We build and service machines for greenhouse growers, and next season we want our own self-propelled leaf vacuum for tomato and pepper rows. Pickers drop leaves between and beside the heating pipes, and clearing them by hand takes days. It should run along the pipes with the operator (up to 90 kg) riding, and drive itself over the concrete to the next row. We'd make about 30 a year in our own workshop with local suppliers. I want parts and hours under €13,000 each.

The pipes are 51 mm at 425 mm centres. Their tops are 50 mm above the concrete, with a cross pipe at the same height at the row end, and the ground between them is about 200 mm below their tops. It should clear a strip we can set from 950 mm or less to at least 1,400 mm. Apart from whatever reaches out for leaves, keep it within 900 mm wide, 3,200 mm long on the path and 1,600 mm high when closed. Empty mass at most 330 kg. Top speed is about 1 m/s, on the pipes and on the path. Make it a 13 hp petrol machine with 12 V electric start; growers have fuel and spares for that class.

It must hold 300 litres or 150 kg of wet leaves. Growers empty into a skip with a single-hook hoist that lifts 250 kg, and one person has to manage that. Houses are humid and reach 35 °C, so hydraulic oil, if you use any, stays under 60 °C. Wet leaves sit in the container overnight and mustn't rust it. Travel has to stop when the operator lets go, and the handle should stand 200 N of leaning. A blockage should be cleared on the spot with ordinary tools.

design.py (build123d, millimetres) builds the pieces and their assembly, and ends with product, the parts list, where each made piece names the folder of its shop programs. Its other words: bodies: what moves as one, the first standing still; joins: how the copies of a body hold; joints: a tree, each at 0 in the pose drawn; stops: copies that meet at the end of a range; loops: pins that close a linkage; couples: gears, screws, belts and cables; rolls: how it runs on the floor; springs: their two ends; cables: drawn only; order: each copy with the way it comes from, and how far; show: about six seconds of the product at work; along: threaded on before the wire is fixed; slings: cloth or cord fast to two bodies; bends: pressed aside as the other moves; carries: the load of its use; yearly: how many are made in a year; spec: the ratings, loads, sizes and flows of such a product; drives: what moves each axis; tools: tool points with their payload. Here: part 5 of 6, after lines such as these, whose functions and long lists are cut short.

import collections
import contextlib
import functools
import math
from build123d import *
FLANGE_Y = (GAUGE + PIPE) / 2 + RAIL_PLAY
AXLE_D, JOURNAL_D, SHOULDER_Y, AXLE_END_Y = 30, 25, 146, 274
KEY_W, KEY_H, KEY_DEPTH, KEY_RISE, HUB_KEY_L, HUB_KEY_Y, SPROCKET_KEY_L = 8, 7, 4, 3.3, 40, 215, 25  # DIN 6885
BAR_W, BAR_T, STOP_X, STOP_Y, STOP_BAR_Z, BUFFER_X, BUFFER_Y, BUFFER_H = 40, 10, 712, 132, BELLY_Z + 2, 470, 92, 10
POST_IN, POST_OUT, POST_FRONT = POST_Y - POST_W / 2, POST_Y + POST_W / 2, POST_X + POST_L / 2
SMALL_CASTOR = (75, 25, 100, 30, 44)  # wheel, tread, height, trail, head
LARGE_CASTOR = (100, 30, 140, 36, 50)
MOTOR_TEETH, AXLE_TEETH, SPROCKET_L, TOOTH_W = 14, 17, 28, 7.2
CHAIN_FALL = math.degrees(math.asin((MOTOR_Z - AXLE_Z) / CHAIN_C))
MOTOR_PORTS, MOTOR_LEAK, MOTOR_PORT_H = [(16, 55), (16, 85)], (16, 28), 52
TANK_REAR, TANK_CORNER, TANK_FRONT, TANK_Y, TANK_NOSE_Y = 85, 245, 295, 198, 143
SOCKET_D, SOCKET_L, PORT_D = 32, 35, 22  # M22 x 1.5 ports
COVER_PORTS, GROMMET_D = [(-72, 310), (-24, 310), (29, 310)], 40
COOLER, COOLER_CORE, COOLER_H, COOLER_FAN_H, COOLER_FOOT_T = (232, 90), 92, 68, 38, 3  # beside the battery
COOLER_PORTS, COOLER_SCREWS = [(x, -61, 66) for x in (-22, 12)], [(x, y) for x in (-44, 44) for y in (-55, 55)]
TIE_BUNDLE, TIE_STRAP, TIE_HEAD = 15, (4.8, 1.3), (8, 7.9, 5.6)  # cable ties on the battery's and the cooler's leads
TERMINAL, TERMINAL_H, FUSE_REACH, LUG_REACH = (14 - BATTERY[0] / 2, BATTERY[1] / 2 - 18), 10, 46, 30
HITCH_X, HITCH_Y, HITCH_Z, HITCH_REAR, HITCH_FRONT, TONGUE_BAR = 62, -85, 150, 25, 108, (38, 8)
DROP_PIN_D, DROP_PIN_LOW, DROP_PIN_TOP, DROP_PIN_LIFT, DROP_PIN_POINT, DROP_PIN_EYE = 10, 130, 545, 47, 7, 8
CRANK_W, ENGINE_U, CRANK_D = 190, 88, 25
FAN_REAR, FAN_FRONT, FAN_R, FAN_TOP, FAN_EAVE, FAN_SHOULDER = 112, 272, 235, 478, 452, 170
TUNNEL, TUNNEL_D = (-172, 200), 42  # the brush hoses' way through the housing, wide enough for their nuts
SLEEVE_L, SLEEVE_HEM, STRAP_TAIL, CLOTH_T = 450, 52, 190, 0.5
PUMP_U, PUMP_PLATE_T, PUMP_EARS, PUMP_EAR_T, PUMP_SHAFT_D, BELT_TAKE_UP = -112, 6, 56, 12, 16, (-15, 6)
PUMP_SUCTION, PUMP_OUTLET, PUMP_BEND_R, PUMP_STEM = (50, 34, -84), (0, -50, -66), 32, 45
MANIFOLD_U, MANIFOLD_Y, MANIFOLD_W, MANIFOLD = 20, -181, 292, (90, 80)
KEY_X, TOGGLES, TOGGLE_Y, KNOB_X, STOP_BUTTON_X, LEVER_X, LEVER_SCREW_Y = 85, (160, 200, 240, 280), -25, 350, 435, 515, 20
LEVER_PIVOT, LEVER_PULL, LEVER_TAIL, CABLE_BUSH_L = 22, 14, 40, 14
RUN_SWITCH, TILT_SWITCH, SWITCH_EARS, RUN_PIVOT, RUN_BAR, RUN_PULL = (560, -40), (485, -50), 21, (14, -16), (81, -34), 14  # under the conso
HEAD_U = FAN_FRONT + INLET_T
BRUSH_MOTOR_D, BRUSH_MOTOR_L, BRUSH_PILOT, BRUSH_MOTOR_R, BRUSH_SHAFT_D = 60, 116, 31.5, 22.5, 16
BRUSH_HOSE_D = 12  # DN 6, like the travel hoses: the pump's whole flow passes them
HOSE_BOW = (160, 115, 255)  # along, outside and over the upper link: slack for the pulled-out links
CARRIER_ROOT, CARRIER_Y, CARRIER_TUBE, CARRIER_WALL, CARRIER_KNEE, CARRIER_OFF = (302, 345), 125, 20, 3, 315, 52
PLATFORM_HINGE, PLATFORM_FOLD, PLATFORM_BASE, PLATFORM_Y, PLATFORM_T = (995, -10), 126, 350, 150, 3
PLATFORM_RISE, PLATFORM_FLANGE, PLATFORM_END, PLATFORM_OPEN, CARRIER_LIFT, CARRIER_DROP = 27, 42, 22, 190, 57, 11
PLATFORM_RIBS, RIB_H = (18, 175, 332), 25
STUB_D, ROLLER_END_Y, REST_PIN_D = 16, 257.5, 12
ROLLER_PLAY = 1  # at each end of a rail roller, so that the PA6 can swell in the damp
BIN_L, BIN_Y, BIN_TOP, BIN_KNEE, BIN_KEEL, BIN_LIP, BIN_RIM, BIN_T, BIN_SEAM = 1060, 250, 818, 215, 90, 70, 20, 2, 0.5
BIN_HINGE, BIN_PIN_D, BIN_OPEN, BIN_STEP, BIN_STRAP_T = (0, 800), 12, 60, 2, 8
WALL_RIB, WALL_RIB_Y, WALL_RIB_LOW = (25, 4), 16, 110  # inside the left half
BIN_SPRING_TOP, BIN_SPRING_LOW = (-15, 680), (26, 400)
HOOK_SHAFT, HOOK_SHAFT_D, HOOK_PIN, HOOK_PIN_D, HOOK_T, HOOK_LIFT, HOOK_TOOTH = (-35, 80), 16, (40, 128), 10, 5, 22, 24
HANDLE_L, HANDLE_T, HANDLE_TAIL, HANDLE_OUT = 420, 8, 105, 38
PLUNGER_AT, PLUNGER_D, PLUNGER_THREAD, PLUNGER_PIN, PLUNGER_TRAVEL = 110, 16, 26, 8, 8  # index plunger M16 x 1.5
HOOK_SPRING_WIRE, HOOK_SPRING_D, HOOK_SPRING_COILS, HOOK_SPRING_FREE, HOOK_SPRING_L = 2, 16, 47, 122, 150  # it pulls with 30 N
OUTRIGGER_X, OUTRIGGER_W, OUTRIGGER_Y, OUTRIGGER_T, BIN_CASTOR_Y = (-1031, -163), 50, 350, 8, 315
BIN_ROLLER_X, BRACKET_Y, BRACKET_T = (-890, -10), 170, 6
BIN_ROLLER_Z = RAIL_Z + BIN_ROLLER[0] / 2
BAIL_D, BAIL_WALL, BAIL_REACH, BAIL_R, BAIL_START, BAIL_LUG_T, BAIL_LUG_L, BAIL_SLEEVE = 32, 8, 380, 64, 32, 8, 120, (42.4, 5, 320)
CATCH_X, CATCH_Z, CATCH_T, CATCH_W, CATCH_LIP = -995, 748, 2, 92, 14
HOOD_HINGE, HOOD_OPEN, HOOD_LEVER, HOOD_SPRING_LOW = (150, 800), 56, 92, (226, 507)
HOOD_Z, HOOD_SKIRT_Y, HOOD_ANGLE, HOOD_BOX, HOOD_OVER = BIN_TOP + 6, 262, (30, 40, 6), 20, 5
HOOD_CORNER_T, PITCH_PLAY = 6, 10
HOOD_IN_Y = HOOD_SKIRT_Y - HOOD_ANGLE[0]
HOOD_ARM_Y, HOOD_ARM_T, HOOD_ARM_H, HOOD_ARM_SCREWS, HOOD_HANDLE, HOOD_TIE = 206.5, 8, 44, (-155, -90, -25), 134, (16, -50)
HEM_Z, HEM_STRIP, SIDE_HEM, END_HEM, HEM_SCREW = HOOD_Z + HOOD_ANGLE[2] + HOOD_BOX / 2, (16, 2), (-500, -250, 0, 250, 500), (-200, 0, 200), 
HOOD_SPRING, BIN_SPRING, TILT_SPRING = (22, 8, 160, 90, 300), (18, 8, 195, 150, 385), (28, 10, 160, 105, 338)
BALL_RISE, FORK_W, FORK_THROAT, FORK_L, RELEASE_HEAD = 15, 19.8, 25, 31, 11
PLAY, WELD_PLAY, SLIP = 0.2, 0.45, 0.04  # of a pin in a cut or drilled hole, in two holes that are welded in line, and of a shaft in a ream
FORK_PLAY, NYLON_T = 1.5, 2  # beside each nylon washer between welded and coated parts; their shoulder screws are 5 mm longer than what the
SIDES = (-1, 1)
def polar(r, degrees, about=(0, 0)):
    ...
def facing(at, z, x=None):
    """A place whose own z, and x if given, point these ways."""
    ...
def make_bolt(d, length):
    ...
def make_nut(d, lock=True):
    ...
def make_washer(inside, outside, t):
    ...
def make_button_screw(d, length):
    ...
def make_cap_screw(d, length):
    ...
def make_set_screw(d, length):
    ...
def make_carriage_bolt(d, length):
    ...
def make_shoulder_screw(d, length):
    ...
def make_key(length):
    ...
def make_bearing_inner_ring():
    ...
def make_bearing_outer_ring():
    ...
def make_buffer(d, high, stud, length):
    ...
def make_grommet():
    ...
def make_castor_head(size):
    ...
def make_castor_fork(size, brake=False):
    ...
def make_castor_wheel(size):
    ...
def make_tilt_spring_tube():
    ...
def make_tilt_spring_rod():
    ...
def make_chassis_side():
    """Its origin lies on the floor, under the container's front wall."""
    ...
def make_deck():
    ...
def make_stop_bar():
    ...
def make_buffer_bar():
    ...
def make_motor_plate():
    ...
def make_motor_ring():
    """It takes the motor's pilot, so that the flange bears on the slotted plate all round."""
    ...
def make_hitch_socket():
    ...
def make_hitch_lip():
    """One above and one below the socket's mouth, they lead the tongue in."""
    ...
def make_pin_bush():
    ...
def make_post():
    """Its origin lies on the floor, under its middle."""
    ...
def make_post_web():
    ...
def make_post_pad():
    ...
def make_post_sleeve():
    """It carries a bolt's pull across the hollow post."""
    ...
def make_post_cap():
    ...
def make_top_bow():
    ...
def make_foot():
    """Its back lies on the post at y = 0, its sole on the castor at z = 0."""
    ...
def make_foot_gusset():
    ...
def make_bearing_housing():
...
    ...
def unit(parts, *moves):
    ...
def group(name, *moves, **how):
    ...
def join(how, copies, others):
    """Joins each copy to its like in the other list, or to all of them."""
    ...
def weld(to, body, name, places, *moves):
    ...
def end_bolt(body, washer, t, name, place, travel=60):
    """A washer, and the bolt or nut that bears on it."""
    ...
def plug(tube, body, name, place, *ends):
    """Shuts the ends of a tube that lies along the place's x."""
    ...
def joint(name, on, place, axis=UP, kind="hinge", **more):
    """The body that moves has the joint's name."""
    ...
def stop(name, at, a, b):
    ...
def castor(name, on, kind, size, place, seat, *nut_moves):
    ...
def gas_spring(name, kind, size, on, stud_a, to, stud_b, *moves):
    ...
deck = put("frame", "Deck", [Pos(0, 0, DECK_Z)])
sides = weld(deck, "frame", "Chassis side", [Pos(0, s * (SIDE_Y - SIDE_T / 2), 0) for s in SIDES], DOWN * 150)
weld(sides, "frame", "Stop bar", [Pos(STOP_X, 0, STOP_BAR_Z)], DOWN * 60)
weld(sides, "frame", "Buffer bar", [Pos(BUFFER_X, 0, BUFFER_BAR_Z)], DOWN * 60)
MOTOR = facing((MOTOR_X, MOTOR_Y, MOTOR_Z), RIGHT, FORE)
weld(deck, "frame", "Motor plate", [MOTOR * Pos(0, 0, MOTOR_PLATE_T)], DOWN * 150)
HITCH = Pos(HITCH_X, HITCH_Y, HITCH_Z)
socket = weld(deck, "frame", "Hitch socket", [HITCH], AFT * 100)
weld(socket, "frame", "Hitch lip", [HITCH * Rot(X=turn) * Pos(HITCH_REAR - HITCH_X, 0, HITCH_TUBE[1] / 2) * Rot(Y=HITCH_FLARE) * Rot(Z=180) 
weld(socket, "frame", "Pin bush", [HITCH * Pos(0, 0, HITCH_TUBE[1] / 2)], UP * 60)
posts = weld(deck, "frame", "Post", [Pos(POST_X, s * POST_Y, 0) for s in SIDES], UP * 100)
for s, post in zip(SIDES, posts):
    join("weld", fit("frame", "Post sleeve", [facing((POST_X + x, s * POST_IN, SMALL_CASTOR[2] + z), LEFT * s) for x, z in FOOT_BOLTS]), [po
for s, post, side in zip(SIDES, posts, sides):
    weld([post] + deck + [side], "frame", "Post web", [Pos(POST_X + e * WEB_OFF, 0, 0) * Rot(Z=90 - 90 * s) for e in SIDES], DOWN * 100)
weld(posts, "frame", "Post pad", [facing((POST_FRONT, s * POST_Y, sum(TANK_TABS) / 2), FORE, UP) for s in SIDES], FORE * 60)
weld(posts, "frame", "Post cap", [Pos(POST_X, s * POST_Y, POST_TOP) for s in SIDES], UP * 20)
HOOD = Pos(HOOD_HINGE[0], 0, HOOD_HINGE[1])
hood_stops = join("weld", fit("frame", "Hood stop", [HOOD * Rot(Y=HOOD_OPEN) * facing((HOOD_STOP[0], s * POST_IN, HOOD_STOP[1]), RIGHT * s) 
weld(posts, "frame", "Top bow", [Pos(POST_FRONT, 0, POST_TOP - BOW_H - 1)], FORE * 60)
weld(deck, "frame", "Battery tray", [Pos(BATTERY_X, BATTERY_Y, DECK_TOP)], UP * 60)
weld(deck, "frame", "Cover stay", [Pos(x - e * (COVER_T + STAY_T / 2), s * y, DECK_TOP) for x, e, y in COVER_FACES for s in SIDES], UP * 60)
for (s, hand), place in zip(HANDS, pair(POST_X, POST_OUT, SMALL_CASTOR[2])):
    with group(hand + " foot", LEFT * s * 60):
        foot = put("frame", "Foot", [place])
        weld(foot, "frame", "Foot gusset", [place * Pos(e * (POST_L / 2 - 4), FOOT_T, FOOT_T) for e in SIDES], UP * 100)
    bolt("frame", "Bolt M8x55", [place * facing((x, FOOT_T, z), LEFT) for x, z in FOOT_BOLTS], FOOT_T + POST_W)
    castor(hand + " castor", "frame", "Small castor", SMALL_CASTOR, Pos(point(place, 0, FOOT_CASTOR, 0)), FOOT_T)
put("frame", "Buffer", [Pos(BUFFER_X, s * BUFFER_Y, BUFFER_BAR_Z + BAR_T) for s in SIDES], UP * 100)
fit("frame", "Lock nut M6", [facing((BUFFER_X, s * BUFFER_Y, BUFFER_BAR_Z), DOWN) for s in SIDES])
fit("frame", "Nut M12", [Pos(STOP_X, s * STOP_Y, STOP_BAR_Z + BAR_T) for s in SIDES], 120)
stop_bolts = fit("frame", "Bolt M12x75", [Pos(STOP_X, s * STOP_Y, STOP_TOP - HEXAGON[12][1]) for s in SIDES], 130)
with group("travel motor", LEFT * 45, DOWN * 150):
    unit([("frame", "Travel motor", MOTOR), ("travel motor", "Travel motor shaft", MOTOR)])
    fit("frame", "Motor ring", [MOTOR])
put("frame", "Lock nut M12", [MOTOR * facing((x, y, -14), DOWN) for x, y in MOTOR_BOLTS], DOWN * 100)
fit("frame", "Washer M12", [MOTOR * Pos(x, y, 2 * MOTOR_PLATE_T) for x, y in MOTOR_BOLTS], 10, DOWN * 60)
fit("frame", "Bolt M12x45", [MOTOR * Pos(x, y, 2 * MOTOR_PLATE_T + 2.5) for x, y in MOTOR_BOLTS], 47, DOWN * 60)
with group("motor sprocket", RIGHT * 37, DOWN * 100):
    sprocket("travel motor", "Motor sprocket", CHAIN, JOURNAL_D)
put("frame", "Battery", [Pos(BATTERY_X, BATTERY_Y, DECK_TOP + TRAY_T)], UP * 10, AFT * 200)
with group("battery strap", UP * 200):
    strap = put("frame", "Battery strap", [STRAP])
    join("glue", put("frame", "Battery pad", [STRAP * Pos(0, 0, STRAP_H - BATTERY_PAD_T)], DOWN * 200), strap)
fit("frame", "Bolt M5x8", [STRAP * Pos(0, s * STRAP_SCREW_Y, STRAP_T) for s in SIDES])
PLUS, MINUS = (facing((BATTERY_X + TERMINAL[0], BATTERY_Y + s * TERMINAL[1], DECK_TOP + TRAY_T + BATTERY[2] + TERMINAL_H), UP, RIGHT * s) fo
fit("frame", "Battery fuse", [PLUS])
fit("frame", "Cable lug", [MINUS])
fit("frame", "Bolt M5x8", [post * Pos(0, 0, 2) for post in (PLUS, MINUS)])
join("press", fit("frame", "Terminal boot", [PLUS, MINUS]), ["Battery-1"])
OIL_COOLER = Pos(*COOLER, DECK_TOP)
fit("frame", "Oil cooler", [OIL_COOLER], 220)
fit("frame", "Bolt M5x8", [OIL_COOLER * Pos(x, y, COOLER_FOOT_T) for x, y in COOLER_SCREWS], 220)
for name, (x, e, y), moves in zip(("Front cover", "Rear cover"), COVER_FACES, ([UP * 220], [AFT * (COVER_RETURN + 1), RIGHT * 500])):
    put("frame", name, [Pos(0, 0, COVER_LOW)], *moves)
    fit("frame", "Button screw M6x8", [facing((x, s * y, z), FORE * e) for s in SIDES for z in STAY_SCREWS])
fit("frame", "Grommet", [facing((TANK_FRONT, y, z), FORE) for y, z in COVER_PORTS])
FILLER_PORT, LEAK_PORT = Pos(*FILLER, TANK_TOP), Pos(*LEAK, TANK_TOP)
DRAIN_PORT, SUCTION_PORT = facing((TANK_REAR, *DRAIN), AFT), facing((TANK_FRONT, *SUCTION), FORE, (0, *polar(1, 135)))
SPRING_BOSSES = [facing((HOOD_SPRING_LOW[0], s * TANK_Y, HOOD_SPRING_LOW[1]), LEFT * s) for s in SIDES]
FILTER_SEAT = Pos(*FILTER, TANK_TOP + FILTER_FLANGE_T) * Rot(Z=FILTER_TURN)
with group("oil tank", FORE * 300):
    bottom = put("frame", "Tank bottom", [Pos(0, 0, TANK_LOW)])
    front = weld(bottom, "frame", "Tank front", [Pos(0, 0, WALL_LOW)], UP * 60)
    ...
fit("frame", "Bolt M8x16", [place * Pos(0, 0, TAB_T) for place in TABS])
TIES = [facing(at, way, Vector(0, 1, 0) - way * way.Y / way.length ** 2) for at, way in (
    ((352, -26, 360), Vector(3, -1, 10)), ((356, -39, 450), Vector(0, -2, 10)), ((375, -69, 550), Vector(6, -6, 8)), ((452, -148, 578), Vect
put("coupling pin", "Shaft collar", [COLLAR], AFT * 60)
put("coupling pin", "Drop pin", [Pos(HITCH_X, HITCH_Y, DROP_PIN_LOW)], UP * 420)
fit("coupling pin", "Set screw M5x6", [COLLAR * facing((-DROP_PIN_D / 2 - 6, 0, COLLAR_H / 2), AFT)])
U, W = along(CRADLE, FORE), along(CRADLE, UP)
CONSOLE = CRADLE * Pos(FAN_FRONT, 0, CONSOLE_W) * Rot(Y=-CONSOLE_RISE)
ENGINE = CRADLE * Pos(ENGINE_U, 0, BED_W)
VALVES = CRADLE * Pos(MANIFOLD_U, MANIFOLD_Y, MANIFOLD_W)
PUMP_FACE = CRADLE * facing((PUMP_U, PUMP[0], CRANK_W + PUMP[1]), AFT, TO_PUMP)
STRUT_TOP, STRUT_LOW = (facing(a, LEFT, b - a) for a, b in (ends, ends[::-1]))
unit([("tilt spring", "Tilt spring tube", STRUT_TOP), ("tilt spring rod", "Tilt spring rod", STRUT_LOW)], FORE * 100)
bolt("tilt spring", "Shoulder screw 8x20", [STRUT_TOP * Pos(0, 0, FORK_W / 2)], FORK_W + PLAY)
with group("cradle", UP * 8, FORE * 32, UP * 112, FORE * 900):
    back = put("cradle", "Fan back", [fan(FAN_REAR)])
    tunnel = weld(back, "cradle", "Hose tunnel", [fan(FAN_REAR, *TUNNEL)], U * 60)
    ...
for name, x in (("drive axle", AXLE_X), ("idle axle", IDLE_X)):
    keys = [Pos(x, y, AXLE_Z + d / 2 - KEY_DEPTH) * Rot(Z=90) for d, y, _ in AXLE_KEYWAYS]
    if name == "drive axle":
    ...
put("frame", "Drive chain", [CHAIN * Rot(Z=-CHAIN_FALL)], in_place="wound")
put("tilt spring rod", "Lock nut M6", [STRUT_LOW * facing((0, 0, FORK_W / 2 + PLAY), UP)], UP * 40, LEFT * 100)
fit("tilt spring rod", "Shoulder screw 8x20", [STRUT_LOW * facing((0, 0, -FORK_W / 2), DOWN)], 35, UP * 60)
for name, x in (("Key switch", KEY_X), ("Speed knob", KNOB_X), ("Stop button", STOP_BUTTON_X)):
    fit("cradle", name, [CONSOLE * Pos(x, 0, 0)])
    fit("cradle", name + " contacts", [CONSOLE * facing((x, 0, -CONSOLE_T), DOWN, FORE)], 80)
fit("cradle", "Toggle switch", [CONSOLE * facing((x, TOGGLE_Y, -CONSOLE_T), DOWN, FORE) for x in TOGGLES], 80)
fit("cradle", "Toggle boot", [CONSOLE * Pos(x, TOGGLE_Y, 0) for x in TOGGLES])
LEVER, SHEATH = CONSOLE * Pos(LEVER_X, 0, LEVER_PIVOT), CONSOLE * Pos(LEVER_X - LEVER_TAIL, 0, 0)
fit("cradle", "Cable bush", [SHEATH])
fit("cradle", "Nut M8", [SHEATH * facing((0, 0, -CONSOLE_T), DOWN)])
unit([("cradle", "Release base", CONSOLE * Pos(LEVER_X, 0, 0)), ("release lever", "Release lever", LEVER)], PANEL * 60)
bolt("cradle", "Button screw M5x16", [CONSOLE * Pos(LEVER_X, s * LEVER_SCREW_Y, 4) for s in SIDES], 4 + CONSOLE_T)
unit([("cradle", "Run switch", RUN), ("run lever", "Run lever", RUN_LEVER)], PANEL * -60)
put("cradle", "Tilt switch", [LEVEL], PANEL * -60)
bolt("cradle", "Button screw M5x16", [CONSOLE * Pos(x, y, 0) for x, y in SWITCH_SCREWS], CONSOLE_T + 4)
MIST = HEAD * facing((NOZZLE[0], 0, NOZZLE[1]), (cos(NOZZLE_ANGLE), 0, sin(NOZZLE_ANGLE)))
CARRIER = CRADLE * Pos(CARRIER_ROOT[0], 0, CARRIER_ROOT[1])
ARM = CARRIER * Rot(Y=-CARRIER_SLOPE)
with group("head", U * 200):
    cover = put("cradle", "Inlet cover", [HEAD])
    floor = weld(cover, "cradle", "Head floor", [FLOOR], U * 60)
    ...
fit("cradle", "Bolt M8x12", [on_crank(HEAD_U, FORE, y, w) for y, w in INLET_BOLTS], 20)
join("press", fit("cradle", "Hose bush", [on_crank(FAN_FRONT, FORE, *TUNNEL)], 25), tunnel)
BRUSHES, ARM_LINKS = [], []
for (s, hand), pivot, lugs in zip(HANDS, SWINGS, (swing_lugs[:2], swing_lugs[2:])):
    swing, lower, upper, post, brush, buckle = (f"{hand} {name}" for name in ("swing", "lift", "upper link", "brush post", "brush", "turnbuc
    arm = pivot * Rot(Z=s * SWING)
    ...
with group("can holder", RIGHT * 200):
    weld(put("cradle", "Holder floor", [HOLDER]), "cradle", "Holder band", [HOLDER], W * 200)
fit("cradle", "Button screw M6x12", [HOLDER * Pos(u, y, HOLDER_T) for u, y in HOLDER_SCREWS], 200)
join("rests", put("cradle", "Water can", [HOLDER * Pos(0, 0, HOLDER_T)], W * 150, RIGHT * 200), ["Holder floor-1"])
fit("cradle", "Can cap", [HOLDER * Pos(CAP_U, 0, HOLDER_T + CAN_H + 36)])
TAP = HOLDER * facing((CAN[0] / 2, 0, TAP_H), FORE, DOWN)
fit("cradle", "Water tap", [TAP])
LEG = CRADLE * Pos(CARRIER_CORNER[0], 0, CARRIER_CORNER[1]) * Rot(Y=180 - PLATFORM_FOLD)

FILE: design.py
BRACE = ARM * Pos(BRACE_AT, 0, CARRIER_TUBE / 2) * Rot(Y=-BRACE_LEAN)
PLATFORM = CRADLE * Pos(PLATFORM_HINGE[0], 0, PLATFORM_HINGE[1]) * Rot(Y=-PLATFORM_FOLD)


def rail_roller(name, on, kind, place):
    fit(name, kind, [place], 120)
    end_bolt(on, "Large washer M8", 2, "Bolt M8x16", place * Pos(0, 0, ROLLER_END_Y + ROLLER_PLAY - FLANGE_Y))
    joint(name, on, Pos(point(place)), LEFT)


with group("carrier", along(LEG) * 300):
    end = put("carrier", "Carrier end", [LEG * Pos(CARRIER_KNEE, 0, 0) * Rot(Z=90)])
    legs = weld(end, "carrier", "Carrier leg", [LEG * Pos(0, s * CARRIER_Y, 0) for s in SIDES], along(LEG) * 60)
    arms = weld(legs, "carrier", "Carrier arm", [ARM * Pos(0, s * CARRIER_Y, 0) for s in SIDES], along(ARM, AFT) * 60)
    braces = weld(arms, "carrier", "Carrier brace", [BRACE * Pos(0, s * CARRIER_Y, 0) for s in SIDES], along(ARM) * 60)
    weld(braces, "carrier", "Carrier tie", [BRACE * Pos(BRACE_L - CARRIER_TUBE / 2, 0, 0) * Rot(Z=90)], along(ARM) * 60)
    places = [LEG * Pos(CARRIER_KNEE, s * (PLATFORM_Y + 1 + EAR_T / 2), CARRIER_OFF) * Rot(Y=180) for s in SIDES]
    ears = weld(end, "carrier", "Carrier ear", places, along(LEG) * 60)
    ear_pins = join("weld", fit("carrier", "Rest pin", [place * facing((PLATFORM_REST[0], s * EAR_T / 2, PLATFORM_REST[1]), RIGHT * s) for s, place in zip(SIDES, places)]), ears)
    for s, brace in zip(SIDES, braces):
        plug([brace], "carrier", "Box plug 20x20", BRACE * Pos(0, s * CARRIER_Y, 0), BRACE_L)
    places = [LEG * Pos(CARRIER_KNEE - x, s * CARRIER_Y, CARRIER_TUBE / 2) for s in SIDES for x in CARRIER_PADS]
    pads = fit("carrier", "Platform pad", places)
    join("snap", pads, [leg for leg in legs for _ in CARRIER_PADS])
    with group("platform", along(LEG, AFT) * 60, along(LEG) * 100):
        platform = put("platform", "Platform", [PLATFORM])
        weld(platform, "platform", "Platform rib", [PLATFORM * Pos(x, 0, 0) for x in PLATFORM_RIBS], along(PLATFORM, DOWN) * 60)
    put("platform", "Platform axle", [PLATFORM * facing((x, 0, 0), LEFT) for x in (0, PLATFORM_BASE)], LEFT * 550)
    for x, row in ((0, "near"), (PLATFORM_BASE, "far")):
        for s, hand in HANDS:
            fit("platform", "Nylon washer M16", [PLATFORM * facing((x, s * (PLATFORM_Y + y), 0), LEFT * s) for y in ((0, 3) if x else ())], 130)
            rail_roller(f"{row} {hand} platform roller", "platform", "Platform roller", PLATFORM * facing((x, s * FLANGE_Y, 0), LEFT * s))
for s in SIDES:
    screw = CARRIER * facing((0, s * (CARRIER_LUG_IN + CARRIER_LUG_T), 0), LEFT * s)
    put("cradle", "Nylon washer M10", [screw * Pos(0, 0, -CARRIER_LUG_T - NYLON_T)], W * 150)
    fit("cradle", "Shoulder screw 10x35", [screw], 120)
    fit("cradle", "Lock nut M8", [screw * Pos(0, 0, -35) * Rot(X=180)], 60, W * 200)
# The buffers bear the carrier's own weight and give way to the rider's, so that the rollers stay on the pipes while the head is raised by 9 degrees.
# Off the pipes the unfolded platform hangs down at 48 degrees or more, and is no step.
joint("carrier", "cradle", CARRIER, RIGHT, range=[-CARRIER_DROP, CARRIER_LIFT], holds_by=[buffers[0], arms[0]])
stop("carrier", -CARRIER_DROP, arms[0], rests[0])
joint("platform", "carrier", PLATFORM, LEFT, range=[0, PLATFORM_OPEN], holds_by="hand")
stop("platform", 0, platform[0], pads[0])
stop("platform", PLATFORM_OPEN, platform[0], ear_pins[0])


# Container
def bin_end(e, out, y=0, z=0):
    """A place at the front (1) or rear (-1) end, so far outside the right half's wall, facing outward."""
    return facing((e * (BIN_L / 2 + out) - BIN_L / 2, y, z), FORE * e, LEFT)


def hinge_ears(body, s, out, seats):
    """The ears of one half, on seats that lie so far outside the right half's wall; an ear's hand is as one sees it from outside."""
    for e, seat in zip(SIDES, seats):
        place = facing(point(bin_end(e, out, *BIN_HINGE)), FORE * e, LEFT * e)
        join("weld", fit(body, "Hinge ear " + ("right" if s * e > 0 else "left"), [place]), [seat])


def container_half(body, s, hand):
    step_in, turn = BIN_STEP * (s > 0), Rot(Z=90 - 90 * s)
    shell = put(body, "Shell " + hand, [Pos(-BIN_L / 2, 0, 0) * turn])
    walls = [weld(shell, body, "End wall " + hand, [Pos(point(bin_end(e, -step_in - BIN_T / 2)))], FORE * e * 60)[0] for e in SIDES]
    weld(walls, body, "Rim strip", [Pos(point(bin_end(e, -step_in - (BIN_T + BIN_RIM) / 2, s * sum(RIM_STRIP) / 2, BIN_TOP))) for e in SIDES], UP * 20)
    with group(hand + " latch pad", LEFT * s * 60):
        pad = put(body, "Latch pad", [LATCHES[s]])
        join("press", fit(body, "Clinch nut M5", [LATCHES[s] * facing((x, y, -CATCH_T), DOWN) for x, y in LATCH_HOLES], 20), pad)
    join("weld", pad, shell)
    for x, row in zip(OUTRIGGER_X, ("rear", "front")):
        place = Pos(x, 0, 0) * turn
        beam = weld(shell, body, "Outrigger beam", [place], LEFT * s * 200)
        weld(shell + beam, body, "Outrigger brace", [place], LEFT * s * 150)
        weld(shell + beam, body, "Outrigger stay", [place], LEFT * s * 60)
        castor(f"{row} {hand} castor", body, "Braked castor" if row == "rear" else "Large castor", LARGE_CASTOR, Pos(x, s * BIN_CASTOR_Y, LARGE_CASTOR[2]), OUTRIGGER_T, FORE * 60)
    for x, row in zip(BIN_ROLLER_X, ("rear", "front")):
        bracket = weld(shell, body, "Roller bracket", [Pos(x, s * (BRACKET_Y + BRACKET_T / 2), BIN_ROLLER_Z)], DOWN * 150)
        weld(shell + bracket, body, "Roller gusset", [Pos(x - 20, 0, 0) * turn], DOWN * 150)
        weld(bracket, body, "Stub axle", [facing((x, s * BRACKET_Y, BIN_ROLLER_Z), LEFT * s)], RIGHT * s * 100, DOWN * 60)
        rail_roller(f"{row} {hand} roller", body, "Container roller", facing((x, s * FLANGE_Y, BIN_ROLLER_Z), LEFT * s))
    return shell, walls


LATCHES = {s: facing((CATCH_X, s * HOOD_SKIRT_Y, CATCH_Z), LEFT * s, UP) for s in SIDES}
BAIL = Pos(-BIN_L / 2, *BIN_HINGE) * Rot(X=-BAIL_HANG)
HOOKS = Pos(0, *HOOK_SHAFT)
PLUNGER = (HOOK_SHAFT[0], HOOK_SHAFT[1] + PLUNGER_AT)
SAFETY_CATCH = bin_end(-1, HANDLE_OUT + HANDLE_T, *PLUNGER)
HANDLE = facing(point(bin_end(-1, HANDLE_OUT + HANDLE_T / 2, *HOOK_SHAFT)), FORE, UP)
HOOK_SPRING = [point(HANDLE, HANDLE_TIP_R + 1 + z, HANDLE_TAIL, 0) for z in (0, HOOK_SPRING_L)]
with group("container", AFT * 200, aside={name: [0, 0, DROP_PIN_LIFT] for name in BODIES["coupling pin"]}):
    shell, walls = container_half("container", *HANDS[0])
    tongue = weld(weld(walls[1:], "container", "Tongue plate", [Pos()], FORE * 60), "container", "Tongue", [HITCH], FORE * 60)
    weld(walls[:1], "container", "Spring lug", [facing(HOOK_SPRING[1], LEFT, AFT)], AFT * 60)
    straps = [weld([wall], "container", "Hinge strap", [Pos(point(bin_end(e, BIN_STRAP_T / 2)))], FORE * e * 120)[0] for e, wall in zip(SIDES, walls)]
    hook_stops = join("weld", fit("container", "Latch pin", [bin_end(e, 0, *HOOK_STOP) for e in SIDES]), straps)
    join("weld", fit("container", "Latch pin", [bin_end(e, 0, *HOOK_REST) for e in SIDES]), straps)
    keeper = join("weld", fit("container", "Pin boss", [bin_end(-1, BIN_STRAP_T, *PLUNGER)]), straps[:1])
    hinge_ears("container", -1, BIN_STRAP_T, straps)
    with group("left half", LEFT * 400):
        flap, flap_walls = container_half("floor", *HANDS[1])
        join("weld", fit("floor", "Spring pad", [bin_end(e, -BIN_STEP, *BIN_SPRING_LOW) for e in SIDES]), flap_walls)
        for e, wall in zip(SIDES, flap_walls):
            weld([wall], "floor", "Wall rib", [Pos(point(bin_end(e, -BIN_STEP - BIN_T, WALL_RIB_Y))) * Rot(Z=90 + 90 * e)], AFT * e * 60)
        hinge_ears("floor", 1, -BIN_STEP, flap_walls)
        bosses = join("weld", fit("floor", "Pin boss", [bin_end(e, -BIN_STEP, *HOOK_PIN) for e in SIDES]), flap_walls)
        latch_pins = join("weld", fit("floor", "Latch pin", [bin_end(e, -BIN_STEP - BIN_T, *HOOK_PIN) for e in SIDES]), bosses)
    with group("bail", LEFT * 400):
        sleeve = put("bail", "Bail sleeve", [BAIL * facing((-BAIL_SLEEVE[2] / 2, BAIL_REACH, 0), FORE)])
        weld(sleeve, "bail", "Lifting eye", [BAIL * Pos(0, BAIL_REACH + BAIL_SLEEVE[0] / 2, 0)], along(BAIL, LEFT) * 60)
        for e in SIDES:
            turn = Rot(Y=90 - 90 * e)
            half = weld(sleeve, "bail", "Bail half", [BAIL * turn], FORE * e * 200)
            weld(half, "bail", "Bail lug", [BAIL * Pos(e * (BIN_L / 2 + BAIL_LUG_X), 0, 0) * turn], along(BAIL) * 60)
            join("press", fit("bail", "Round plug 32", [BAIL * turn * facing(BAIL_PATH[0], RIGHT)], 12), half)
    hooks = []
    shaft = put("floor hooks", "Hook shaft", [HOOKS], AFT * 1200)
    for e, hand in zip(SIDES, ("rear", "front")):
        put("floor", "Ear shim", [bin_end(e, HINGE_IN + BIN_STRAP_T + PLAY, *BIN_HINGE)], UP * 60)
        put("floor", "Lock nut M10", [bin_end(e, HINGE_IN, *BIN_HINGE) * Rot(X=180)], UP * 60)
        end_bolt("floor", "Thick washer M12", BAIL_WASHER_T, "Shoulder screw 12x35", bin_end(e, HINGE_OUT - BAIL_WASHER_T, *BIN_HINGE))
        hooks += weld(shaft, "floor hooks", "Hook", [facing(point(bin_end(e, HOOK_X + HOOK_T * (e < 0), *HOOK_SHAFT)), FORE, (0, *polar(1, HOOK_ANGLE)))], FORE * e * 120)
        gas_spring(hand + " floor spring", "Floor spring", BIN_SPRING, "container", bin_end(e, BIN_STRAP_T, *BIN_SPRING_TOP), "floor", bin_end(e, BIN_STRAP_T, *BIN_SPRING_LOW), FORE * e * 60)
    weld(shaft, "floor hooks", "Release handle", [HANDLE], AFT * 60)
    plunger = unit([("floor hooks", "Plunger body", SAFETY_CATCH), ("safety catch", "Plunger pin", SAFETY_CATCH)], AFT * 60)
    hook_spring = put("container", "Hook spring", [Pos(HOOK_SPRING[0])], AFT * 60)
UNLATCHED = {"right latch": LATCH_OPEN, "left latch": LATCH_OPEN}
HOOD_UP = {**UNLATCHED, "hood": HOOD_OPEN}
PULLED_OUT = {**HOOD_UP, "container": 900, "left latch": 0}
joint("container", "frame", HITCH, AFT, "slide", range=[0, 900], comes_out=True, after=HOOD_UP)
stop("container", 0, tongue[0], socket[0])
UNLOCKED = {"safety catch": PLUNGER_TRAVEL}
joint("floor hooks", "container", HOOKS, FORE, range=[0, HOOK_LIFT], holds_by=[plunger[1], keeper[0]], after=UNLOCKED)
joint("safety catch", "floor hooks", SAFETY_CATCH, UP, "slide", range=[0, PLUNGER_TRAVEL], holds_by=plunger)
for at in (0, PLUNGER_TRAVEL):
    stop("safety catch", at, *plunger)
stop("floor hooks", 0, hooks[0], latch_pins[0])
stop("floor hooks", HOOK_LIFT, hooks[0], hook_stops[0])
# Hanging, the halves open alike: by 60 degrees, which sets their floors at 50 degrees or more. The springs' arm grows from 32 to 121 mm, so they
# hold the empty halves open by 14 N m and never outweigh them by more than 30. One person draws them shut by the loops of the two rear outriggers,
# far from the seam, with 65 N at most; over the last 6 degrees their weight does it.
joint("floor", "container", BAIL, FORE, range=[0, BIN_OPEN], holds_by=[hooks[0], latch_pins[0]], after={**PULLED_OUT, **UNLOCKED, "floor hooks": HOOK_LIFT})
joint("bail", "floor", BAIL, FORE, range=[0, BAIL_SWING], holds_by="hand", after=PULLED_OUT)
stop("bail", 0, sleeve[0], flap[0])
stop("bail", BAIL_SWING, sleeve[0], shell[0])

# Hood
HOOD_TOP = HOOD_Z + HOOD_ANGLE[2]

with group("hood frame", UP * 12, AFT * 1300):
    ends = put("hood", "Hood end bar", [Pos(point(bin_end(e, HOOD_OVER - HOOD_BOX / 2, 0, END_BAR_Z))) * Rot(Z=-90 * e) for e in SIDES])
    angles = [weld(ends, "hood", "Hood angle " + hand, [Pos(0, s * HOOD_SKIRT_Y, HOOD_TOP)], LEFT * s * 60)[0] for s, hand in HANDS]
    weld(angles, "hood", "Hood side bar", pair(-BIN_L / 2, HOOD_IN_Y + HOOD_BOX / 2, HEM_Z), UP * 60)
    weld(angles, "hood", "Hood corner", [Pos(HOOD_END + HOOD_CORNER_T / 2 + BIN_STEP * (s > 0), s * HOOD_SKIRT_Y, HOOD_TOP) * Rot(Z=90 - 90 * s) for s in SIDES], DOWN * 60)
    weld(angles, "hood", "Hood handle", [Pos(HOOD_END, 0, HOOD_TOP - 15)], AFT * 60)
    join("glue", put("hood", "Hood seal", [Pos(-BIN_L / 2, 0, HOOD_Z)], DOWN * 60), angles)
    for place in LATCHES.values():
        fit("hood", "Catch plate", [place * Pos(LATCH_HOOK, 0, 0)])
        fit("hood", "Button screw M5x8", [place * Pos(LATCH_HOOK + x, y, CATCH_T) for x, y in CATCH_HOLES])
with group("hood hinge", UP * 75, AFT * 1600):
    tie = put("hood", "Hood tie", [HOOD * facing((HOOD_TIE[1], 0, 0), LEFT)])
    for s in SIDES:
        weld(tie, "hood", "Hood arm", [HOOD * Rot(X=90 - 90 * s)], LEFT * s * 60)
for (s, hand), boss in zip(HANDS, SPRING_BOSSES):
    fit("hood", "Button screw M5x14", [facing((x, s * (HOOD_SKIRT_Y + HOOD_ARM_T), HOOD_HINGE[1]), LEFT * s) for x in HOOD_ARM_SCREWS])
    put("frame", "Nylon washer M10", [HOOD * facing((0, s * (HOOD_ARM_Y + FORK_PLAY), 0), LEFT * s)], UP * 60)
    end_bolt("frame", "Large washer M10", 2.5, "Shoulder screw 10x60", HOOD * facing((0, s * POST_OUT, 0), LEFT * s), 80)
    end_bolt("frame", "Large washer M10", 2.5, "Lock nut M8", HOOD * facing((0, s * (POST_OUT + 2 * 2.5 - 60), 0), RIGHT * s))
    gas_spring(hand + " hood spring", "Hood spring", HOOD_SPRING, "frame", boss * Pos(0, 0, HOOD_ARM_Y - TANK_Y), "hood",
               HOOD * facing((HOOD_LEVER, s * HOOD_ARM_Y, 0), LEFT * s), LEFT * s * 9, DOWN * 40, LEFT * s * 100)
joint("hood", "frame", HOOD, LEFT, range=[0, HOOD_OPEN], holds_by=["Latch lever-1", "Catch plate-1"], after=UNLATCHED)
stop("hood", HOOD_OPEN, "Hood arm-1", hood_stops[0])
for (s, hand), body in zip(HANDS, ("container", "floor")):
    latch = unit([(body, "Latch base", LATCHES[s]), (hand + " latch", "Latch lever", LATCHES[s])], LEFT * s * 60)
    fit(body, "Button screw M5x8", [LATCHES[s] * Pos(x, y, 2) for x, y in LATCH_HOLES])
    joint(hand + " latch", body, LATCHES[s] * Pos(LATCH_PIVOT[0], 0, LATCH_PIVOT[1]), RIGHT, range=[0, LATCH_OPEN], holds_by=latch)

put("frame", "Cable tie", [place * Rot(X=-90) for place in TIES], in_place="tied")

sleeve = put("cradle", "Sleeve", [SPOUT], in_place="opened")
join("sew", put("cradle", "Sleeve hem", [SPOUT], in_place="opened"), sleeve)
join("tie", put("cradle", "Sleeve strap", [SPOUT * facing((-8, 0, 0), AFT, RIGHT)], in_place="wound"), sleeve + spout)
fold = join("sew", put("cradle", "Sleeve fold", [SPOUT], in_place="opened"), sleeve)
cuff = join("sew", put("cradle", "Sleeve cuff", [CUFF], in_place="opened"), fold)
canopy = put("hood", "Hood canopy", [Pos()], in_place="opened")
panels = [join("sew", put("hood", f"Hood {name} panel", [Pos()], in_place="opened"), canopy)[0] for name in ("rear", "front")]
join("sew", cuff, panels[1:])
for name in ("Rear", "Front"):
    join("sew", put("hood", name + " seam tape", [Pos()], in_place="opened"), canopy)
for name, (screws, places) in HEMS.items():
    fit("hood", name, [place * Pos(0, 0, CLOTH_T) for place in places])
    fit("hood", "Tapping screw 4.2x9.5", [place * Pos(x, 0, CLOTH_T + HEM_STRIP[1]) for place in places for x in screws])




def on(body, place, *stations):
    """Stations of a cable in a place's own coordinates: (x, y, z), or with the cable's direction there, (x, y, z, way)."""
    return [(body, point(place, *s[:3]), along(place, s[3]) if len(s) > 3 else None) for s in stations]


def on_frame(*stations):
    return on("frame", Pos(), *stations)


def on_cradle(*stations):
    return on("cradle", CRADLE, *stations)


def cable(d, stations, finish="black rubber"):
    at = [station[1] for station in stations]
    ways = [way or (at[k + 1] - at[k]).normalized() + (at[k] - at[k - 1]).normalized() for k, (_, _, way) in enumerate(stations)]
    return {"d": d, "finish": finish, "through": [[station[0], numbers(p), numbers(way.normalized())] for station, p, way in zip(stations, at, ways)]}


def to_valves(k):
    """The top of an arch beside the fuel tank, and down to one of the valve block's ports."""
    x, y, z = VALVE_PORTS[k]
    return on_frame((462 + 8 * k, -190 + 5 * k, 590 + 16 * k)) + on("cradle", VALVES, (x - 6, y - 2, z + 60 + 8 * k), (x, y, z, DOWN))


def to_console(k, *stations):
    """Up behind the duct, round its left side and along the inside of the console to a switch."""
    w = 641 - 7 * k
    return (on_cradle((100, -50 + 7 * k, 500, UP), (90, 50, w), (118, 87, w + 10, FORE), (265, 86, w + 10, FORE), (300, 62 - 8 * k, w + 30))
            + on("cradle", CONSOLE, (36, 44 - 8 * k, -48), *stations))


def in_console(*stations):
    return cable(4, on("cradle", CONSOLE, *stations))


def from_motor(hand, port):
    """From a brush motor's port back in a free bow beside the upper link."""
    _, upper, seat = ARM_LINKS[hand]
    y, (s, name), (x, out, up) = port * 14, HANDS[hand], HOSE_BOW
    return on(name + " brush post", seat, (0, y, BRUSH_MOTOR_L + 16, UP)) + on(name + " upper link", upper, (x, s * out + y / 2, up - s * y / 2))


def to_brush_port(port):
    y, w = TUNNEL[0] + port * 8, CRANK_W + TUNNEL[1]
    return on_cradle((HEAD_U + 4, y, w, AFT), (FAN_REAR + 20, y, w, AFT)) + on("cradle", VALVES, (*BRUSH_PORTS[port > 0], AFT))


def through_cover(port, y, z):
    """Through one of the front cover's grommets, so far off its middle."""
    return on_frame((TANK_FRONT - 1, COVER_PORTS[port][0] + y, COVER_PORTS[port][1] + z, FORE))


def from_cooler(k):
    x, y, z = COOLER_PORTS[k]
    return on("frame", OIL_COOLER, (x, y, z, UP), (x, y, z + 2 + 19 * k, UP)) + through_cover(2, 0, 7.5 - 15 * k)


def backward(stations):
    return [(body, at, way and -way) for body, at, way in stations[::-1]]


def over_engine(y, z):
    """A lead of the tied bundle, so far off its middle: out of the box, with the hoses over the engine, and in under the fuel tank."""
    tied = [station for place in TIES for station in on("frame", place, *[(y, z, s * TIE_STRAP[0] / 2, UP) for s in SIDES])]
    return through_cover(1, y, z) + tied + on_frame((515 + z, y - 206, 530 + z)) + on_cradle((z + 4, y - 205, 356), (z + 1, -168, 316 + y))


def from_battery(s, start):
    return start + on_frame((146, 23 + 6 * s, 353, FORE), (230, 6 * s, 322)) + over_engine(3.6 * s, -2)


PIN_WIRE = [Vector(HITCH_X + DROP_PIN_D / 2, HITCH_Y, DROP_PIN_TOP - DROP_PIN_EYE), point(HOOD, HOOD_TIE[1], HITCH_Y, -HOOD_TIE[0] / 2)]
COIL_ENDS = [((KNOB_X - 70, 44, -14), (KNOB_X - 19, 8, -26, FORE)), ((KNOB_X - 75, 30, -20), (KNOB_X - 19, 0, -26, FORE)),
             ((TOGGLES[0] - 30, 28, -24), (TOGGLES[0], TOGGLE_Y + 14, -18, RIGHT))]
# The arches of the hoses and battery leads stand free, and flatten as the cradle goes down: each is 60 mm or more longer than the shortest way at 20 degrees.
CABLES = [
    # oil: suction, pressure, return by way of the cooler, travel motor and its leak line, and the brush motors in series
    cable(24, on("frame", SUCTION_PORT, (30, 0, SOCKET_L + 24, FORE)) + on_frame((363, -202, 530), (436, -232, 574), (508, -242, 516)) + on("cradle", PUMP_FACE, (*PUMP_SUCTION, RIGHT))),
    cable(12, on("cradle", PUMP_FACE, (*PUMP_PRESSURE, PUMP_UP)) + on_cradle((-22.5, -243, 293, FORE + UP)) + on("cradle", VALVES, (*VALVE_INLET, FORE))),  # a quarter bend of R 80
    cable(14, from_cooler(1) + on_frame((339, 17, 350, UP), (333, -34, 484), (364, -84, 586)) + to_valves(2)),
    cable(14, from_cooler(0) + on_frame((342, 42, 366, UP), (333, 78, 484), (280, 60, 566)) + on("frame", FILTER_SEAT, (56, 0, 26, AFT))),
    *[cable(12, on("frame", MOTOR, (x, MOTOR_PORT_H, -z, LEFT)) + on_frame((210, -24 + 10 * s, 247)) + through_cover(0, 7 * s, -5)
            + on_frame((362, -68 + 7 * s, 370), (353, -97 + 8 * s, 540 + 5 * s)) + to_valves(k)) for k, (s, (x, z)) in enumerate(zip(SIDES, MOTOR_PORTS))],
    cable(8, on("frame", MOTOR, (MOTOR_LEAK[0], MOTOR_PORT_H, -MOTOR_LEAK[1], LEFT)) + on_frame((212, -62, 270)) + through_cover(0, 0, 9) + on_frame((328, -71, 343), (307, -72, 440), (313, -72, 555))
          + on("frame", LEAK_PORT, (30, 0, SOCKET_L + 24, AFT))),
    cable(BRUSH_HOSE_D, from_motor(0, -1) + on_cradle((375, -245, 400)) + to_brush_port(-1)),
    cable(BRUSH_HOSE_D, from_motor(0, 1) + on_cradle((380, -235, 420), (325, -135, 430), (310, 0, 436, LEFT), (325, 135, 430), (380, 235, 420)) + backward(from_motor(1, -1))),
    cable(BRUSH_HOSE_D, from_motor(1, 1) + on_cradle((370, 250, 400), (318, 0, 418, RIGHT), (330, -114, 396, RIGHT)) + to_brush_port(1)),
    # water, the tilt spring's release, and the wire that lifts the coupling pin
    cable(6, on("cradle", TAP, (24, 0, 20, FORE)) + on_cradle((345, -80, 450)) + on("cradle", MIST, (0, 0, 22, DOWN)), "clear"),
    cable(2, on("release lever", LEVER, (-LEVER_TAIL, 0, -4, DOWN)) + on("cradle", SHEATH, (0, 0, -4, DOWN)), "stainless steel"),
    cable(5, on("cradle", SHEATH, (0, 0, -4, DOWN), (0, 0, -CABLE_BUSH_L - 6, DOWN), (-45, 26, -62)) + on("cradle", CONSOLE, (310, 55, -44), (120, 55, -40, AFT))
          + on_cradle((325, 62, 680), (265, 86, 668, AFT), (118, 86, 668, AFT), (76, 40, 645), (94, 10, 520, DOWN), (98, 20, 320), (98, 90, 190), (40, 116, 115, AFT), (-150, 118, 125))
          + on("tilt spring rod", STRUT_LOW, (FORK_L + RELEASE_HEAD / 2, 14, 0, RIGHT))),
    cable(2, [(body, at, PIN_WIRE[1] - PIN_WIRE[0]) for body, at in zip(("coupling pin", "hood"), PIN_WIRE)], "stainless steel"),
    # 12 V: starter and earth, cooler, engine loom, valve coils, and the links in the console
    cable(7, from_battery(-1, on("frame", PLUS, (FUSE_REACH, 0, 2, FORE))) + on("cradle", ENGINE, (*SOLENOID, LEFT)), "red rubber"),
    cable(7, from_battery(1, on("frame", MINUS, (LUG_REACH, 0, 3, FORE))) + on("cradle", ENGINE, (-110, *polar(30, 150, STARTER[1:]), (0, *polar(1, -30))))),
    cable(5, on("frame", OIL_COOLER, (-30, -COOLER_CORE / 2, COOLER_H + 28, RIGHT)) + on_frame((195, 5, 290), (235, -16, 330)) + over_engine(0, 3.2)
          + on("cradle", ENGINE, (SOLENOID[0] + 8, SOLENOID[1], SOLENOID[2] + 6, LEFT)), "grey rubber"),
    cable(6, on("cradle", ENGINE, (STARTER[0], STARTER[1] + 18, STARTER[2] + 16, FORE)) + on_cradle((84, -45, 345, UP)) + to_console(3, (KEY_X - 19, 0, -30, FORE)), "grey rubber"),
    *[cable(5, on("cradle", VALVES, (COIL_X, y, -MANIFOLD[1] / 2 - COIL_L, DOWN), (COIL_X + 7, 47 - 10 * k, -MANIFOLD[1] / 2 - COIL_L - 22 - 14 * k, LEFT), (COIL_X + 14, 68 + 6 * k, -112, UP))
            + on_cradle((106, -113 + 6 * k, 330, UP)) + to_console(k, *end), "grey rubber")
      for k, (y, end) in enumerate(zip(COILS[::-1], COIL_ENDS))],
    in_console((KEY_X + 19, 0, -26, FORE), (KNOB_X - 100, 12, -10, FORE), (KNOB_X, 26, -10, FORE), (STOP_BUTTON_X - 19, 8, -24, FORE)),
    in_console((STOP_BUTTON_X + 19, -6, -24, FORE), (TILT_SWITCH[0], -14, -28, FORE), (RUN_SWITCH[0] - 22, RUN_SWITCH[1] + 5, -18, FORE)),
    in_console((RUN_SWITCH[0] - 22, RUN_SWITCH[1] - 5, -18, AFT), (TILT_SWITCH[0], -36, -28, AFT), (STOP_BUTTON_X, -24, -24, AFT), (KNOB_X + 19, 2, -24, AFT)),
    in_console((TILT_SWITCH[0] - 12, TILT_SWITCH[1], -18, AFT), (STOP_BUTTON_X, -36, -16), (KNOB_X + 19, -8, -18, AFT)),
    in_console((KNOB_X - 19, -8, -24, AFT), (TOGGLES[-1] + 8, TOGGLE_Y, -18, AFT)),
    *[in_console((a + 8, TOGGLE_Y, -18, FORE), (b - 8, TOGGLE_Y, -18, FORE)) for a, b in zip(TOGGLES, TOGGLES[1:])],
]

if __name__ == "__main__":
    assembly = Compound(children=[
        *[place * make_deck() for place in AT["Deck"]],  # Deck
        *[place * make_chassis_side() for place in AT["Chassis side"]],  # Chassis side
        *[place * make_stop_bar() for place in AT["Stop bar"]],  # Stop bar
        *[place * make_buffer_bar() for place in AT["Buffer bar"]],  # Buffer bar
        *[place * make_motor_plate() for place in AT["Motor plate"]],  # Motor plate
        *[place * make_hitch_socket() for place in AT["Hitch socket"]],  # Hitch socket
        *[place * make_hitch_lip() for place in AT["Hitch lip"]],  # Hitch lip
        *[place * make_pin_bush() for place in AT["Pin bush"]],  # Pin bush
        *[place * make_post() for place in AT["Post"]],  # Post
        *[place * make_post_sleeve() for place in AT["Post sleeve"]],  # Post sleeve
        *[place * make_post_web() for place in AT["Post web"]],  # Post web
        *[place * make_post_pad() for place in AT["Post pad"]],  # Post pad
        *[place * make_post_cap() for place in AT["Post cap"]],  # Post cap
        *[place * make_hood_stop() for place in AT["Hood stop"]],  # Hood stop
        *[place * make_top_bow() for place in AT["Top bow"]],  # Top bow
        *[place * make_battery_tray() for place in AT["Battery tray"]],  # Battery tray
        *[place * make_cover_stay() for place in AT["Cover stay"]],  # Cover stay
        *[place * make_foot() for place in AT["Foot"]],  # Foot
        *[place * make_foot_gusset() for place in AT["Foot gusset"]],  # Foot gusset
        *[place * make_bolt(8, 55) for place in AT["Bolt M8x55"]],  # Bolt M8x55
        *[place * make_nut(8) for place in AT["Lock nut M8"]],  # Lock nut M8
        *[place * make_castor_head(SMALL_CASTOR) for place in AT["Small castor head"]],  # Small castor head
        *[place * make_castor_fork(SMALL_CASTOR) for place in AT["Small castor fork"]],  # Small castor fork
        *[place * make_castor_wheel(SMALL_CASTOR) for place in AT["Small castor wheel"]],  # Small castor wheel
        *[place * make_nut(12) for place in AT["Lock nut M12"]],  # Lock nut M12
        *[place * make_buffer(20, BUFFER_H, 6, 18) for place in AT["Buffer"]],  # Buffer
        *[place * make_nut(6) for place in AT["Lock nut M6"]],  # Lock nut M6
        *[place * make_nut(12, False) for place in AT["Nut M12"]],  # Nut M12
        *[place * make_bolt(12, 75) for place in AT["Bolt M12x75"]],  # Bolt M12x75
        *[place * make_travel_motor() for place in AT["Travel motor"]],  # Travel motor
        *[place * make_travel_motor_shaft() for place in AT["Travel motor shaft"]],  # Travel motor shaft
        *[place * make_motor_ring() for place in AT["Motor ring"]],  # Motor ring
        *[place * make_washer(13, 24, 2.5) for place in AT["Washer M12"]],  # Washer M12
        *[place * make_bolt(12, 45) for place in AT["Bolt M12x45"]],  # Bolt M12x45
        *[place * make_sprocket(MOTOR_TEETH, JOURNAL_D, 90 + CHAIN_SLOPE - CHAIN_FALL) for place in AT["Motor sprocket"]],  # Motor sprocket
        *[place * make_set_screw(6, 8) for place in AT["Set screw M6x8"]],  # Set screw M6x8
        *[place * make_battery() for place in AT["Battery"]],  # Battery
        *[place * make_battery_strap() for place in AT["Battery strap"]],  # Battery strap
        *[place * make_battery_pad() for place in AT["Battery pad"]],  # Battery pad
        *[place * make_bolt(5, 8) for place in AT["Bolt M5x8"]],  # Bolt M5x8
        *[place * make_battery_fuse() for place in AT["Battery fuse"]],  # Battery fuse
        *[place * make_oil_cooler() for place in AT["Oil cooler"]],  # Oil cooler
        *[place * make_cable_lug() for place in AT["Cable lug"]],  # Cable lug
        *[place * make_terminal_boot() for place in AT["Terminal boot"]],  # Terminal boot
        *[place * make_front_cover() for place in AT["Front cover"]],  # Front cover
        *[place * make_button_screw(6, 8) for place in AT["Button screw M6x8"]],  # Button screw M6x8
        *[place * make_rear_cover() for place in AT["Rear cover"]],  # Rear cover
        *[place * make_grommet() for place in AT["Grommet"]],  # Grommet
        *[place * make_tank_bottom() for place in AT["Tank bottom"]],  # Tank bottom
        *[place * make_tank_front() for place in AT["Tank front"]],  # Tank front
        *[place * make_tank_rear() for place in AT["Tank rear"]],  # Tank rear
        *[place * make_tank_lid() for place in AT["Tank lid"]],  # Tank lid
        *[place * make_tank_socket() for place in AT["Tank socket"]],  # Tank socket
        *[place * make_filter_flange() for place in AT["Filter flange"]],  # Filter flange
        *[place * make_spring_boss() for place in AT["Spring boss"]],  # Spring boss
        *[place * make_tank_tab() for place in AT["Tank tab"]],  # Tank tab
        *[place * make_strut_lug() for place in AT["Strut lug"]],  # Strut lug
        *[place * make_pin_guide() for place in AT["Pin guide"]],  # Pin guide
        *[place * make_breather_cap() for place in AT["Breather cap"]],  # Breather cap
        *[place * make_washer(22.2, 27, 1.5) for place in AT["Sealing ring"]],  # Sealing ring
        *[place * make_drain_plug() for place in AT["Drain plug"]],  # Drain plug
        *[place * make_elbow() for place in AT["Elbow"]],  # Elbow
        *[place * make_return_filter() for place in AT["Return filter"]],  # Return filter
        *[place * make_bolt(6, 16) for place in AT["Bolt M6x16"]],  # Bolt M6x16
        *[place * make_bolt(8, 16) for place in AT["Bolt M8x16"]],  # Bolt M8x16
        *[place * make_shaft_collar() for place in AT["Shaft collar"]],  # Shaft collar
        *[place * make_drop_pin() for place in AT["Drop pin"]],  # Drop pin
        *[place * make_set_screw(5, 6) for place in AT["Set screw M5x6"]],  # Set screw M5x6
        *[place * make_tilt_spring_tube() for place in AT["Tilt spring tube"]],  # Tilt spring tube
        *[place * make_tilt_spring_rod() for place in AT["Tilt spring rod"]],  # Tilt spring rod
        *[place * make_shoulder_screw(8, 20) for place in AT["Shoulder screw 8x20"]],  # Shoulder screw 8x20
        *[place * make_fan_back() for place in AT["Fan back"]],  # Fan back
        *[place * make_hose_tunnel() for place in AT["Hose tunnel"]],  # Hose tunnel
        *[place * make_scroll_liner() for place in AT["Scroll liner"]],  # Scroll liner
        *[place * make_scroll_tongue() for place in AT["Scroll tongue"]],  # Scroll tongue
        *[place * make_fan_wrap_right() for place in AT["Fan wrap right"]],  # Fan wrap right
        *[place * make_holder_pad() for place in AT["Holder pad"]],  # Holder pad
        *[place * make_fan_wrap_left() for place in AT["Fan wrap left"]],  # Fan wrap left
        *[place * make_fan_front() for place in AT["Fan front"]],  # Fan front
        *[place * make_engine_bed() for place in AT["Engine bed"]],  # Engine bed
        *[place * make_cradle_cheek() for place in AT["Cradle cheek"]],  # Cradle cheek
        *[place * make_strut_arm() for place in AT["Strut arm"]],  # Strut arm
        *[place * make_valve_pad() for place in AT["Valve pad"]],  # Valve pad
        *[place * make_bed_gusset() for place in AT["Bed gusset"]],  # Bed gusset

        *[place * make_duct_inner_wall() for place in AT["Duct inner wall"]],  # Duct inner wall
        *[place * make_duct_outer_wall() for place in AT["Duct outer wall"]],  # Duct outer wall
        *[place * make_duct_cheek() for place in AT["Duct cheek"]],  # Duct cheek
        *[place * make_hatch_frame() for place in AT["Hatch frame"]],  # Hatch frame
        *[place * make_hatch_cover() for place in AT["Hatch cover"]],  # Hatch cover
        *[place * make_bolt(6, 10) for place in AT["Bolt M6x10"]],  # Bolt M6x10
        *[place * make_collar_front() for place in AT["Collar front"]],  # Collar front
        *[place * make_collar_half() for place in AT["Collar half"]],  # Collar half
        *[place * make_collar_rear() for place in AT["Collar rear"]],  # Collar rear
        *[place * make_spout() for place in AT["Spout"]],  # Spout
        *[place * make_spout_ramp() for place in AT["Spout ramp"]],  # Spout ramp
        *[place * make_spout_floor() for place in AT["Spout floor"]],  # Spout floor
        *[place * make_spout_deflector() for place in AT["Spout deflector"]],  # Spout deflector
        *[place * make_console() for place in AT["Console"]],  # Console
        *[place * make_handle_loop() for place in AT["Handle loop"]],  # Handle loop
        *[place * make_cradle_bush() for place in AT["Cradle bush"]],  # Cradle bush
        *[place * make_button_screw(5, 8) for place in AT["Button screw M5x8"]],  # Button screw M5x8
        *[place * make_valve_block() for place in AT["Valve block"]],  # Valve block
        *[place * make_valve_coils() for place in AT["Valve coils"]],  # Valve coils
        *[place * make_cap_screw(6, 90) for place in AT["Cap screw M6x90"]],  # Cap screw M6x90
        *[place * make_engine_crankcase() for place in AT["Engine crankcase"]],  # Engine crankcase
        *[place * make_engine_blower_housing() for place in AT["Engine blower housing"]],  # Engine blower housing
        *[place * make_engine_fuel_tank() for place in AT["Engine fuel tank"]],  # Engine fuel tank
        *[place * make_engine_air_cleaner() for place in AT["Engine air cleaner"]],  # Engine air cleaner
        *[place * make_engine_muffler() for place in AT["Engine muffler"]],  # Engine muffler
        *[place * make_engine_fuel_cap() for place in AT["Engine fuel cap"]],  # Engine fuel cap
        *[place * make_engine_deflector() for place in AT["Engine deflector"]],  # Engine deflector
        *[place * make_engine_dipstick() for place in AT["Engine dipstick"]],  # Engine dipstick
        *[place * make_engine_plug_cap() for place in AT["Engine plug cap"]],  # Engine plug cap
        *[place * make_engine_crankshaft() for place in AT["Engine crankshaft"]],  # Engine crankshaft
        *[place * make_heat_shield() for place in AT["Heat shield"]],  # Heat shield
        *[place * make_button_screw(5, 12) for place in AT["Button screw M5x12"]],  # Button screw M5x12
        *[place * make_snorkel() for place in AT["Snorkel"]],  # Snorkel
        *[place * make_snorkel_cap() for place in AT["Snorkel cap"]],  # Snorkel cap
        *[place * make_bolt(10, 35) for place in AT["Bolt M10x35"]],  # Bolt M10x35
        *[place * make_nut(10) for place in AT["Lock nut M10"]],  # Lock nut M10
        *[place * make_stub_shaft() for place in AT["Stub shaft"]],  # Stub shaft
        *[place * make_cap_screw(8, 20) for place in AT["Cap screw M8x20"]],  # Cap screw M8x20
        *[place * make_key(STUB_KEY_L) for place in AT["Pulley key"]],  # Pulley key
        *[place * make_pump_plate() for place in AT["Pump plate"]],  # Pump plate
        *[place * make_guard_tab() for place in AT["Guard tab"]],  # Guard tab
        *[place * make_pump() for place in AT["Pump"]],  # Pump
        *[place * make_pump_shaft() for place in AT["Pump shaft"]],  # Pump shaft
        *[place * make_carriage_bolt(8, 30) for place in AT["Carriage bolt M8x30"]],  # Carriage bolt M8x30
        *[place * make_pulley(PUMP_SHAFT_D, 5, 2.3) for place in AT["Pump pulley"]],  # Pump pulley
        *[place * make_washer(8.4, 24, 2) for place in AT["Large washer M8"]],  # Large washer M8
        *[place * make_bolt(8, 25) for place in AT["Bolt M8x25"]],  # Bolt M8x25
        *[place * make_pulley(CRANK_D, KEY_W, KEY_RISE) for place in AT["Crank pulley"]],  # Crank pulley
        *[place * make_starter_cup() for place in AT["Starter cup"]],  # Starter cup
        *[place * make_bolt(8, 20) for place in AT["Bolt M8x20"]],  # Bolt M8x20
        *[place * make_belt() for place in AT["Pump belt"]],  # Pump belt
        *[place * make_guard_cover() for place in AT["Guard cover"]],  # Guard cover
        *[place * make_guard_spacer() for place in AT["Guard spacer"]],  # Guard spacer
        *[place * make_guard_rim() for place in AT["Guard rim"]],  # Guard rim
        *[place * make_recoil_starter() for place in AT["Recoil starter"]],  # Recoil starter
        *[place * make_cap_screw(6, 50) for place in AT["Cap screw M6x50"]],  # Cap screw M6x50
        *[place * make_impeller_hub() for place in AT["Impeller hub"]],  # Impeller hub
        *[place * make_impeller_disc() for place in AT["Impeller disc"]],  # Impeller disc
        *[place * make_impeller_blade() for place in AT["Impeller blade"]],  # Impeller blade
        *[place * make_end_washer() for place in AT["End washer"]],  # End washer
        *[place * make_bolt(10, 30) for place in AT["Bolt M10x30"]],  # Bolt M10x30
        *[place * make_sprocket(AXLE_TEETH, AXLE_D, 90 + CHAIN_SLOPE - CHAIN_FALL + CHAIN_RUN % 1 * 360 / AXLE_TEETH) for place in AT["Axle sprocket"]],  # Axle sprocket
        *[place * make_axle() for place in AT["Axle"]],  # Axle
        *[place * make_key(SPROCKET_KEY_L) for place in AT["Sprocket key"]],  # Sprocket key
        *[place * make_bearing_inner_ring() for place in AT["Bearing inner ring"]],  # Bearing inner ring
        *[place * make_bearing_outer_ring() for place in AT["Bearing outer ring"]],  # Bearing outer ring
        *[place * make_housing_shim() for place in AT["Housing shim"]],  # Housing shim
        *[place * make_bearing_housing() for place in AT["Bearing housing"]],  # Bearing housing
        *[place * make_bolt(6, 12) for place in AT["Bolt M6x12"]],  # Bolt M6x12
        *[place * make_key(HUB_KEY_L) for place in AT["Wheel key"]],  # Wheel key
        *[place * make_drive_hub() for place in AT["Drive hub"]],  # Drive hub
        *[place * make_drive_tyre() for place in AT["Drive tyre"]],  # Drive tyre
        *[place * make_floor_wheel() for place in AT["Floor wheel"]],  # Floor wheel
        *[place * make_cap_screw(6, 45) for place in AT["Cap screw M6x45"]],  # Cap screw M6x45
        *[place * make_bolt(10, 20) for place in AT["Bolt M10x20"]],  # Bolt M10x20
        *[place * make_idle_roller() for place in AT["Idle roller"]],  # Idle roller
        *[place * make_chain() for place in AT["Drive chain"]],  # Drive chain
        *[place * make_panel_head("key") for place in AT["Key switch"]],  # Key switch
        *[place * make_contact_block() for place in AT["Key switch contacts"]],  # Key switch contacts
        *[place * make_panel_head("knob") for place in AT["Speed knob"]],  # Speed knob
        *[place * make_contact_block() for place in AT["Speed knob contacts"]],  # Speed knob contacts
        *[place * make_panel_head("stop") for place in AT["Stop button"]],  # Stop button
        *[place * make_contact_block() for place in AT["Stop button contacts"]],  # Stop button contacts
        *[place * make_toggle_switch() for place in AT["Toggle switch"]],  # Toggle switch
        *[place * make_toggle_boot() for place in AT["Toggle boot"]],  # Toggle boot
        *[place * make_release_base() for place in AT["Release base"]],  # Release base
        *[place * make_release_lever() for place in AT["Release lever"]],  # Release lever
        *[place * make_button_screw(5, 16) for place in AT["Button screw M5x16"]],  # Button screw M5x16
        *[place * make_nut(5) for place in AT["Lock nut M5"]],  # Lock nut M5
        *[place * make_cable_bush() for place in AT["Cable bush"]],  # Cable bush
        *[place * make_nut(8, False) for place in AT["Nut M8"]],  # Nut M8
        *[place * make_run_switch() for place in AT["Run switch"]],  # Run switch
        *[place * make_run_lever() for place in AT["Run lever"]],  # Run lever
        *[place * make_tilt_switch() for place in AT["Tilt switch"]],  # Tilt switch
        *[place * make_inlet_cover() for place in AT["Inlet cover"]],  # Inlet cover
        *[place * make_head_floor() for place in AT["Head floor"]],  # Head floor
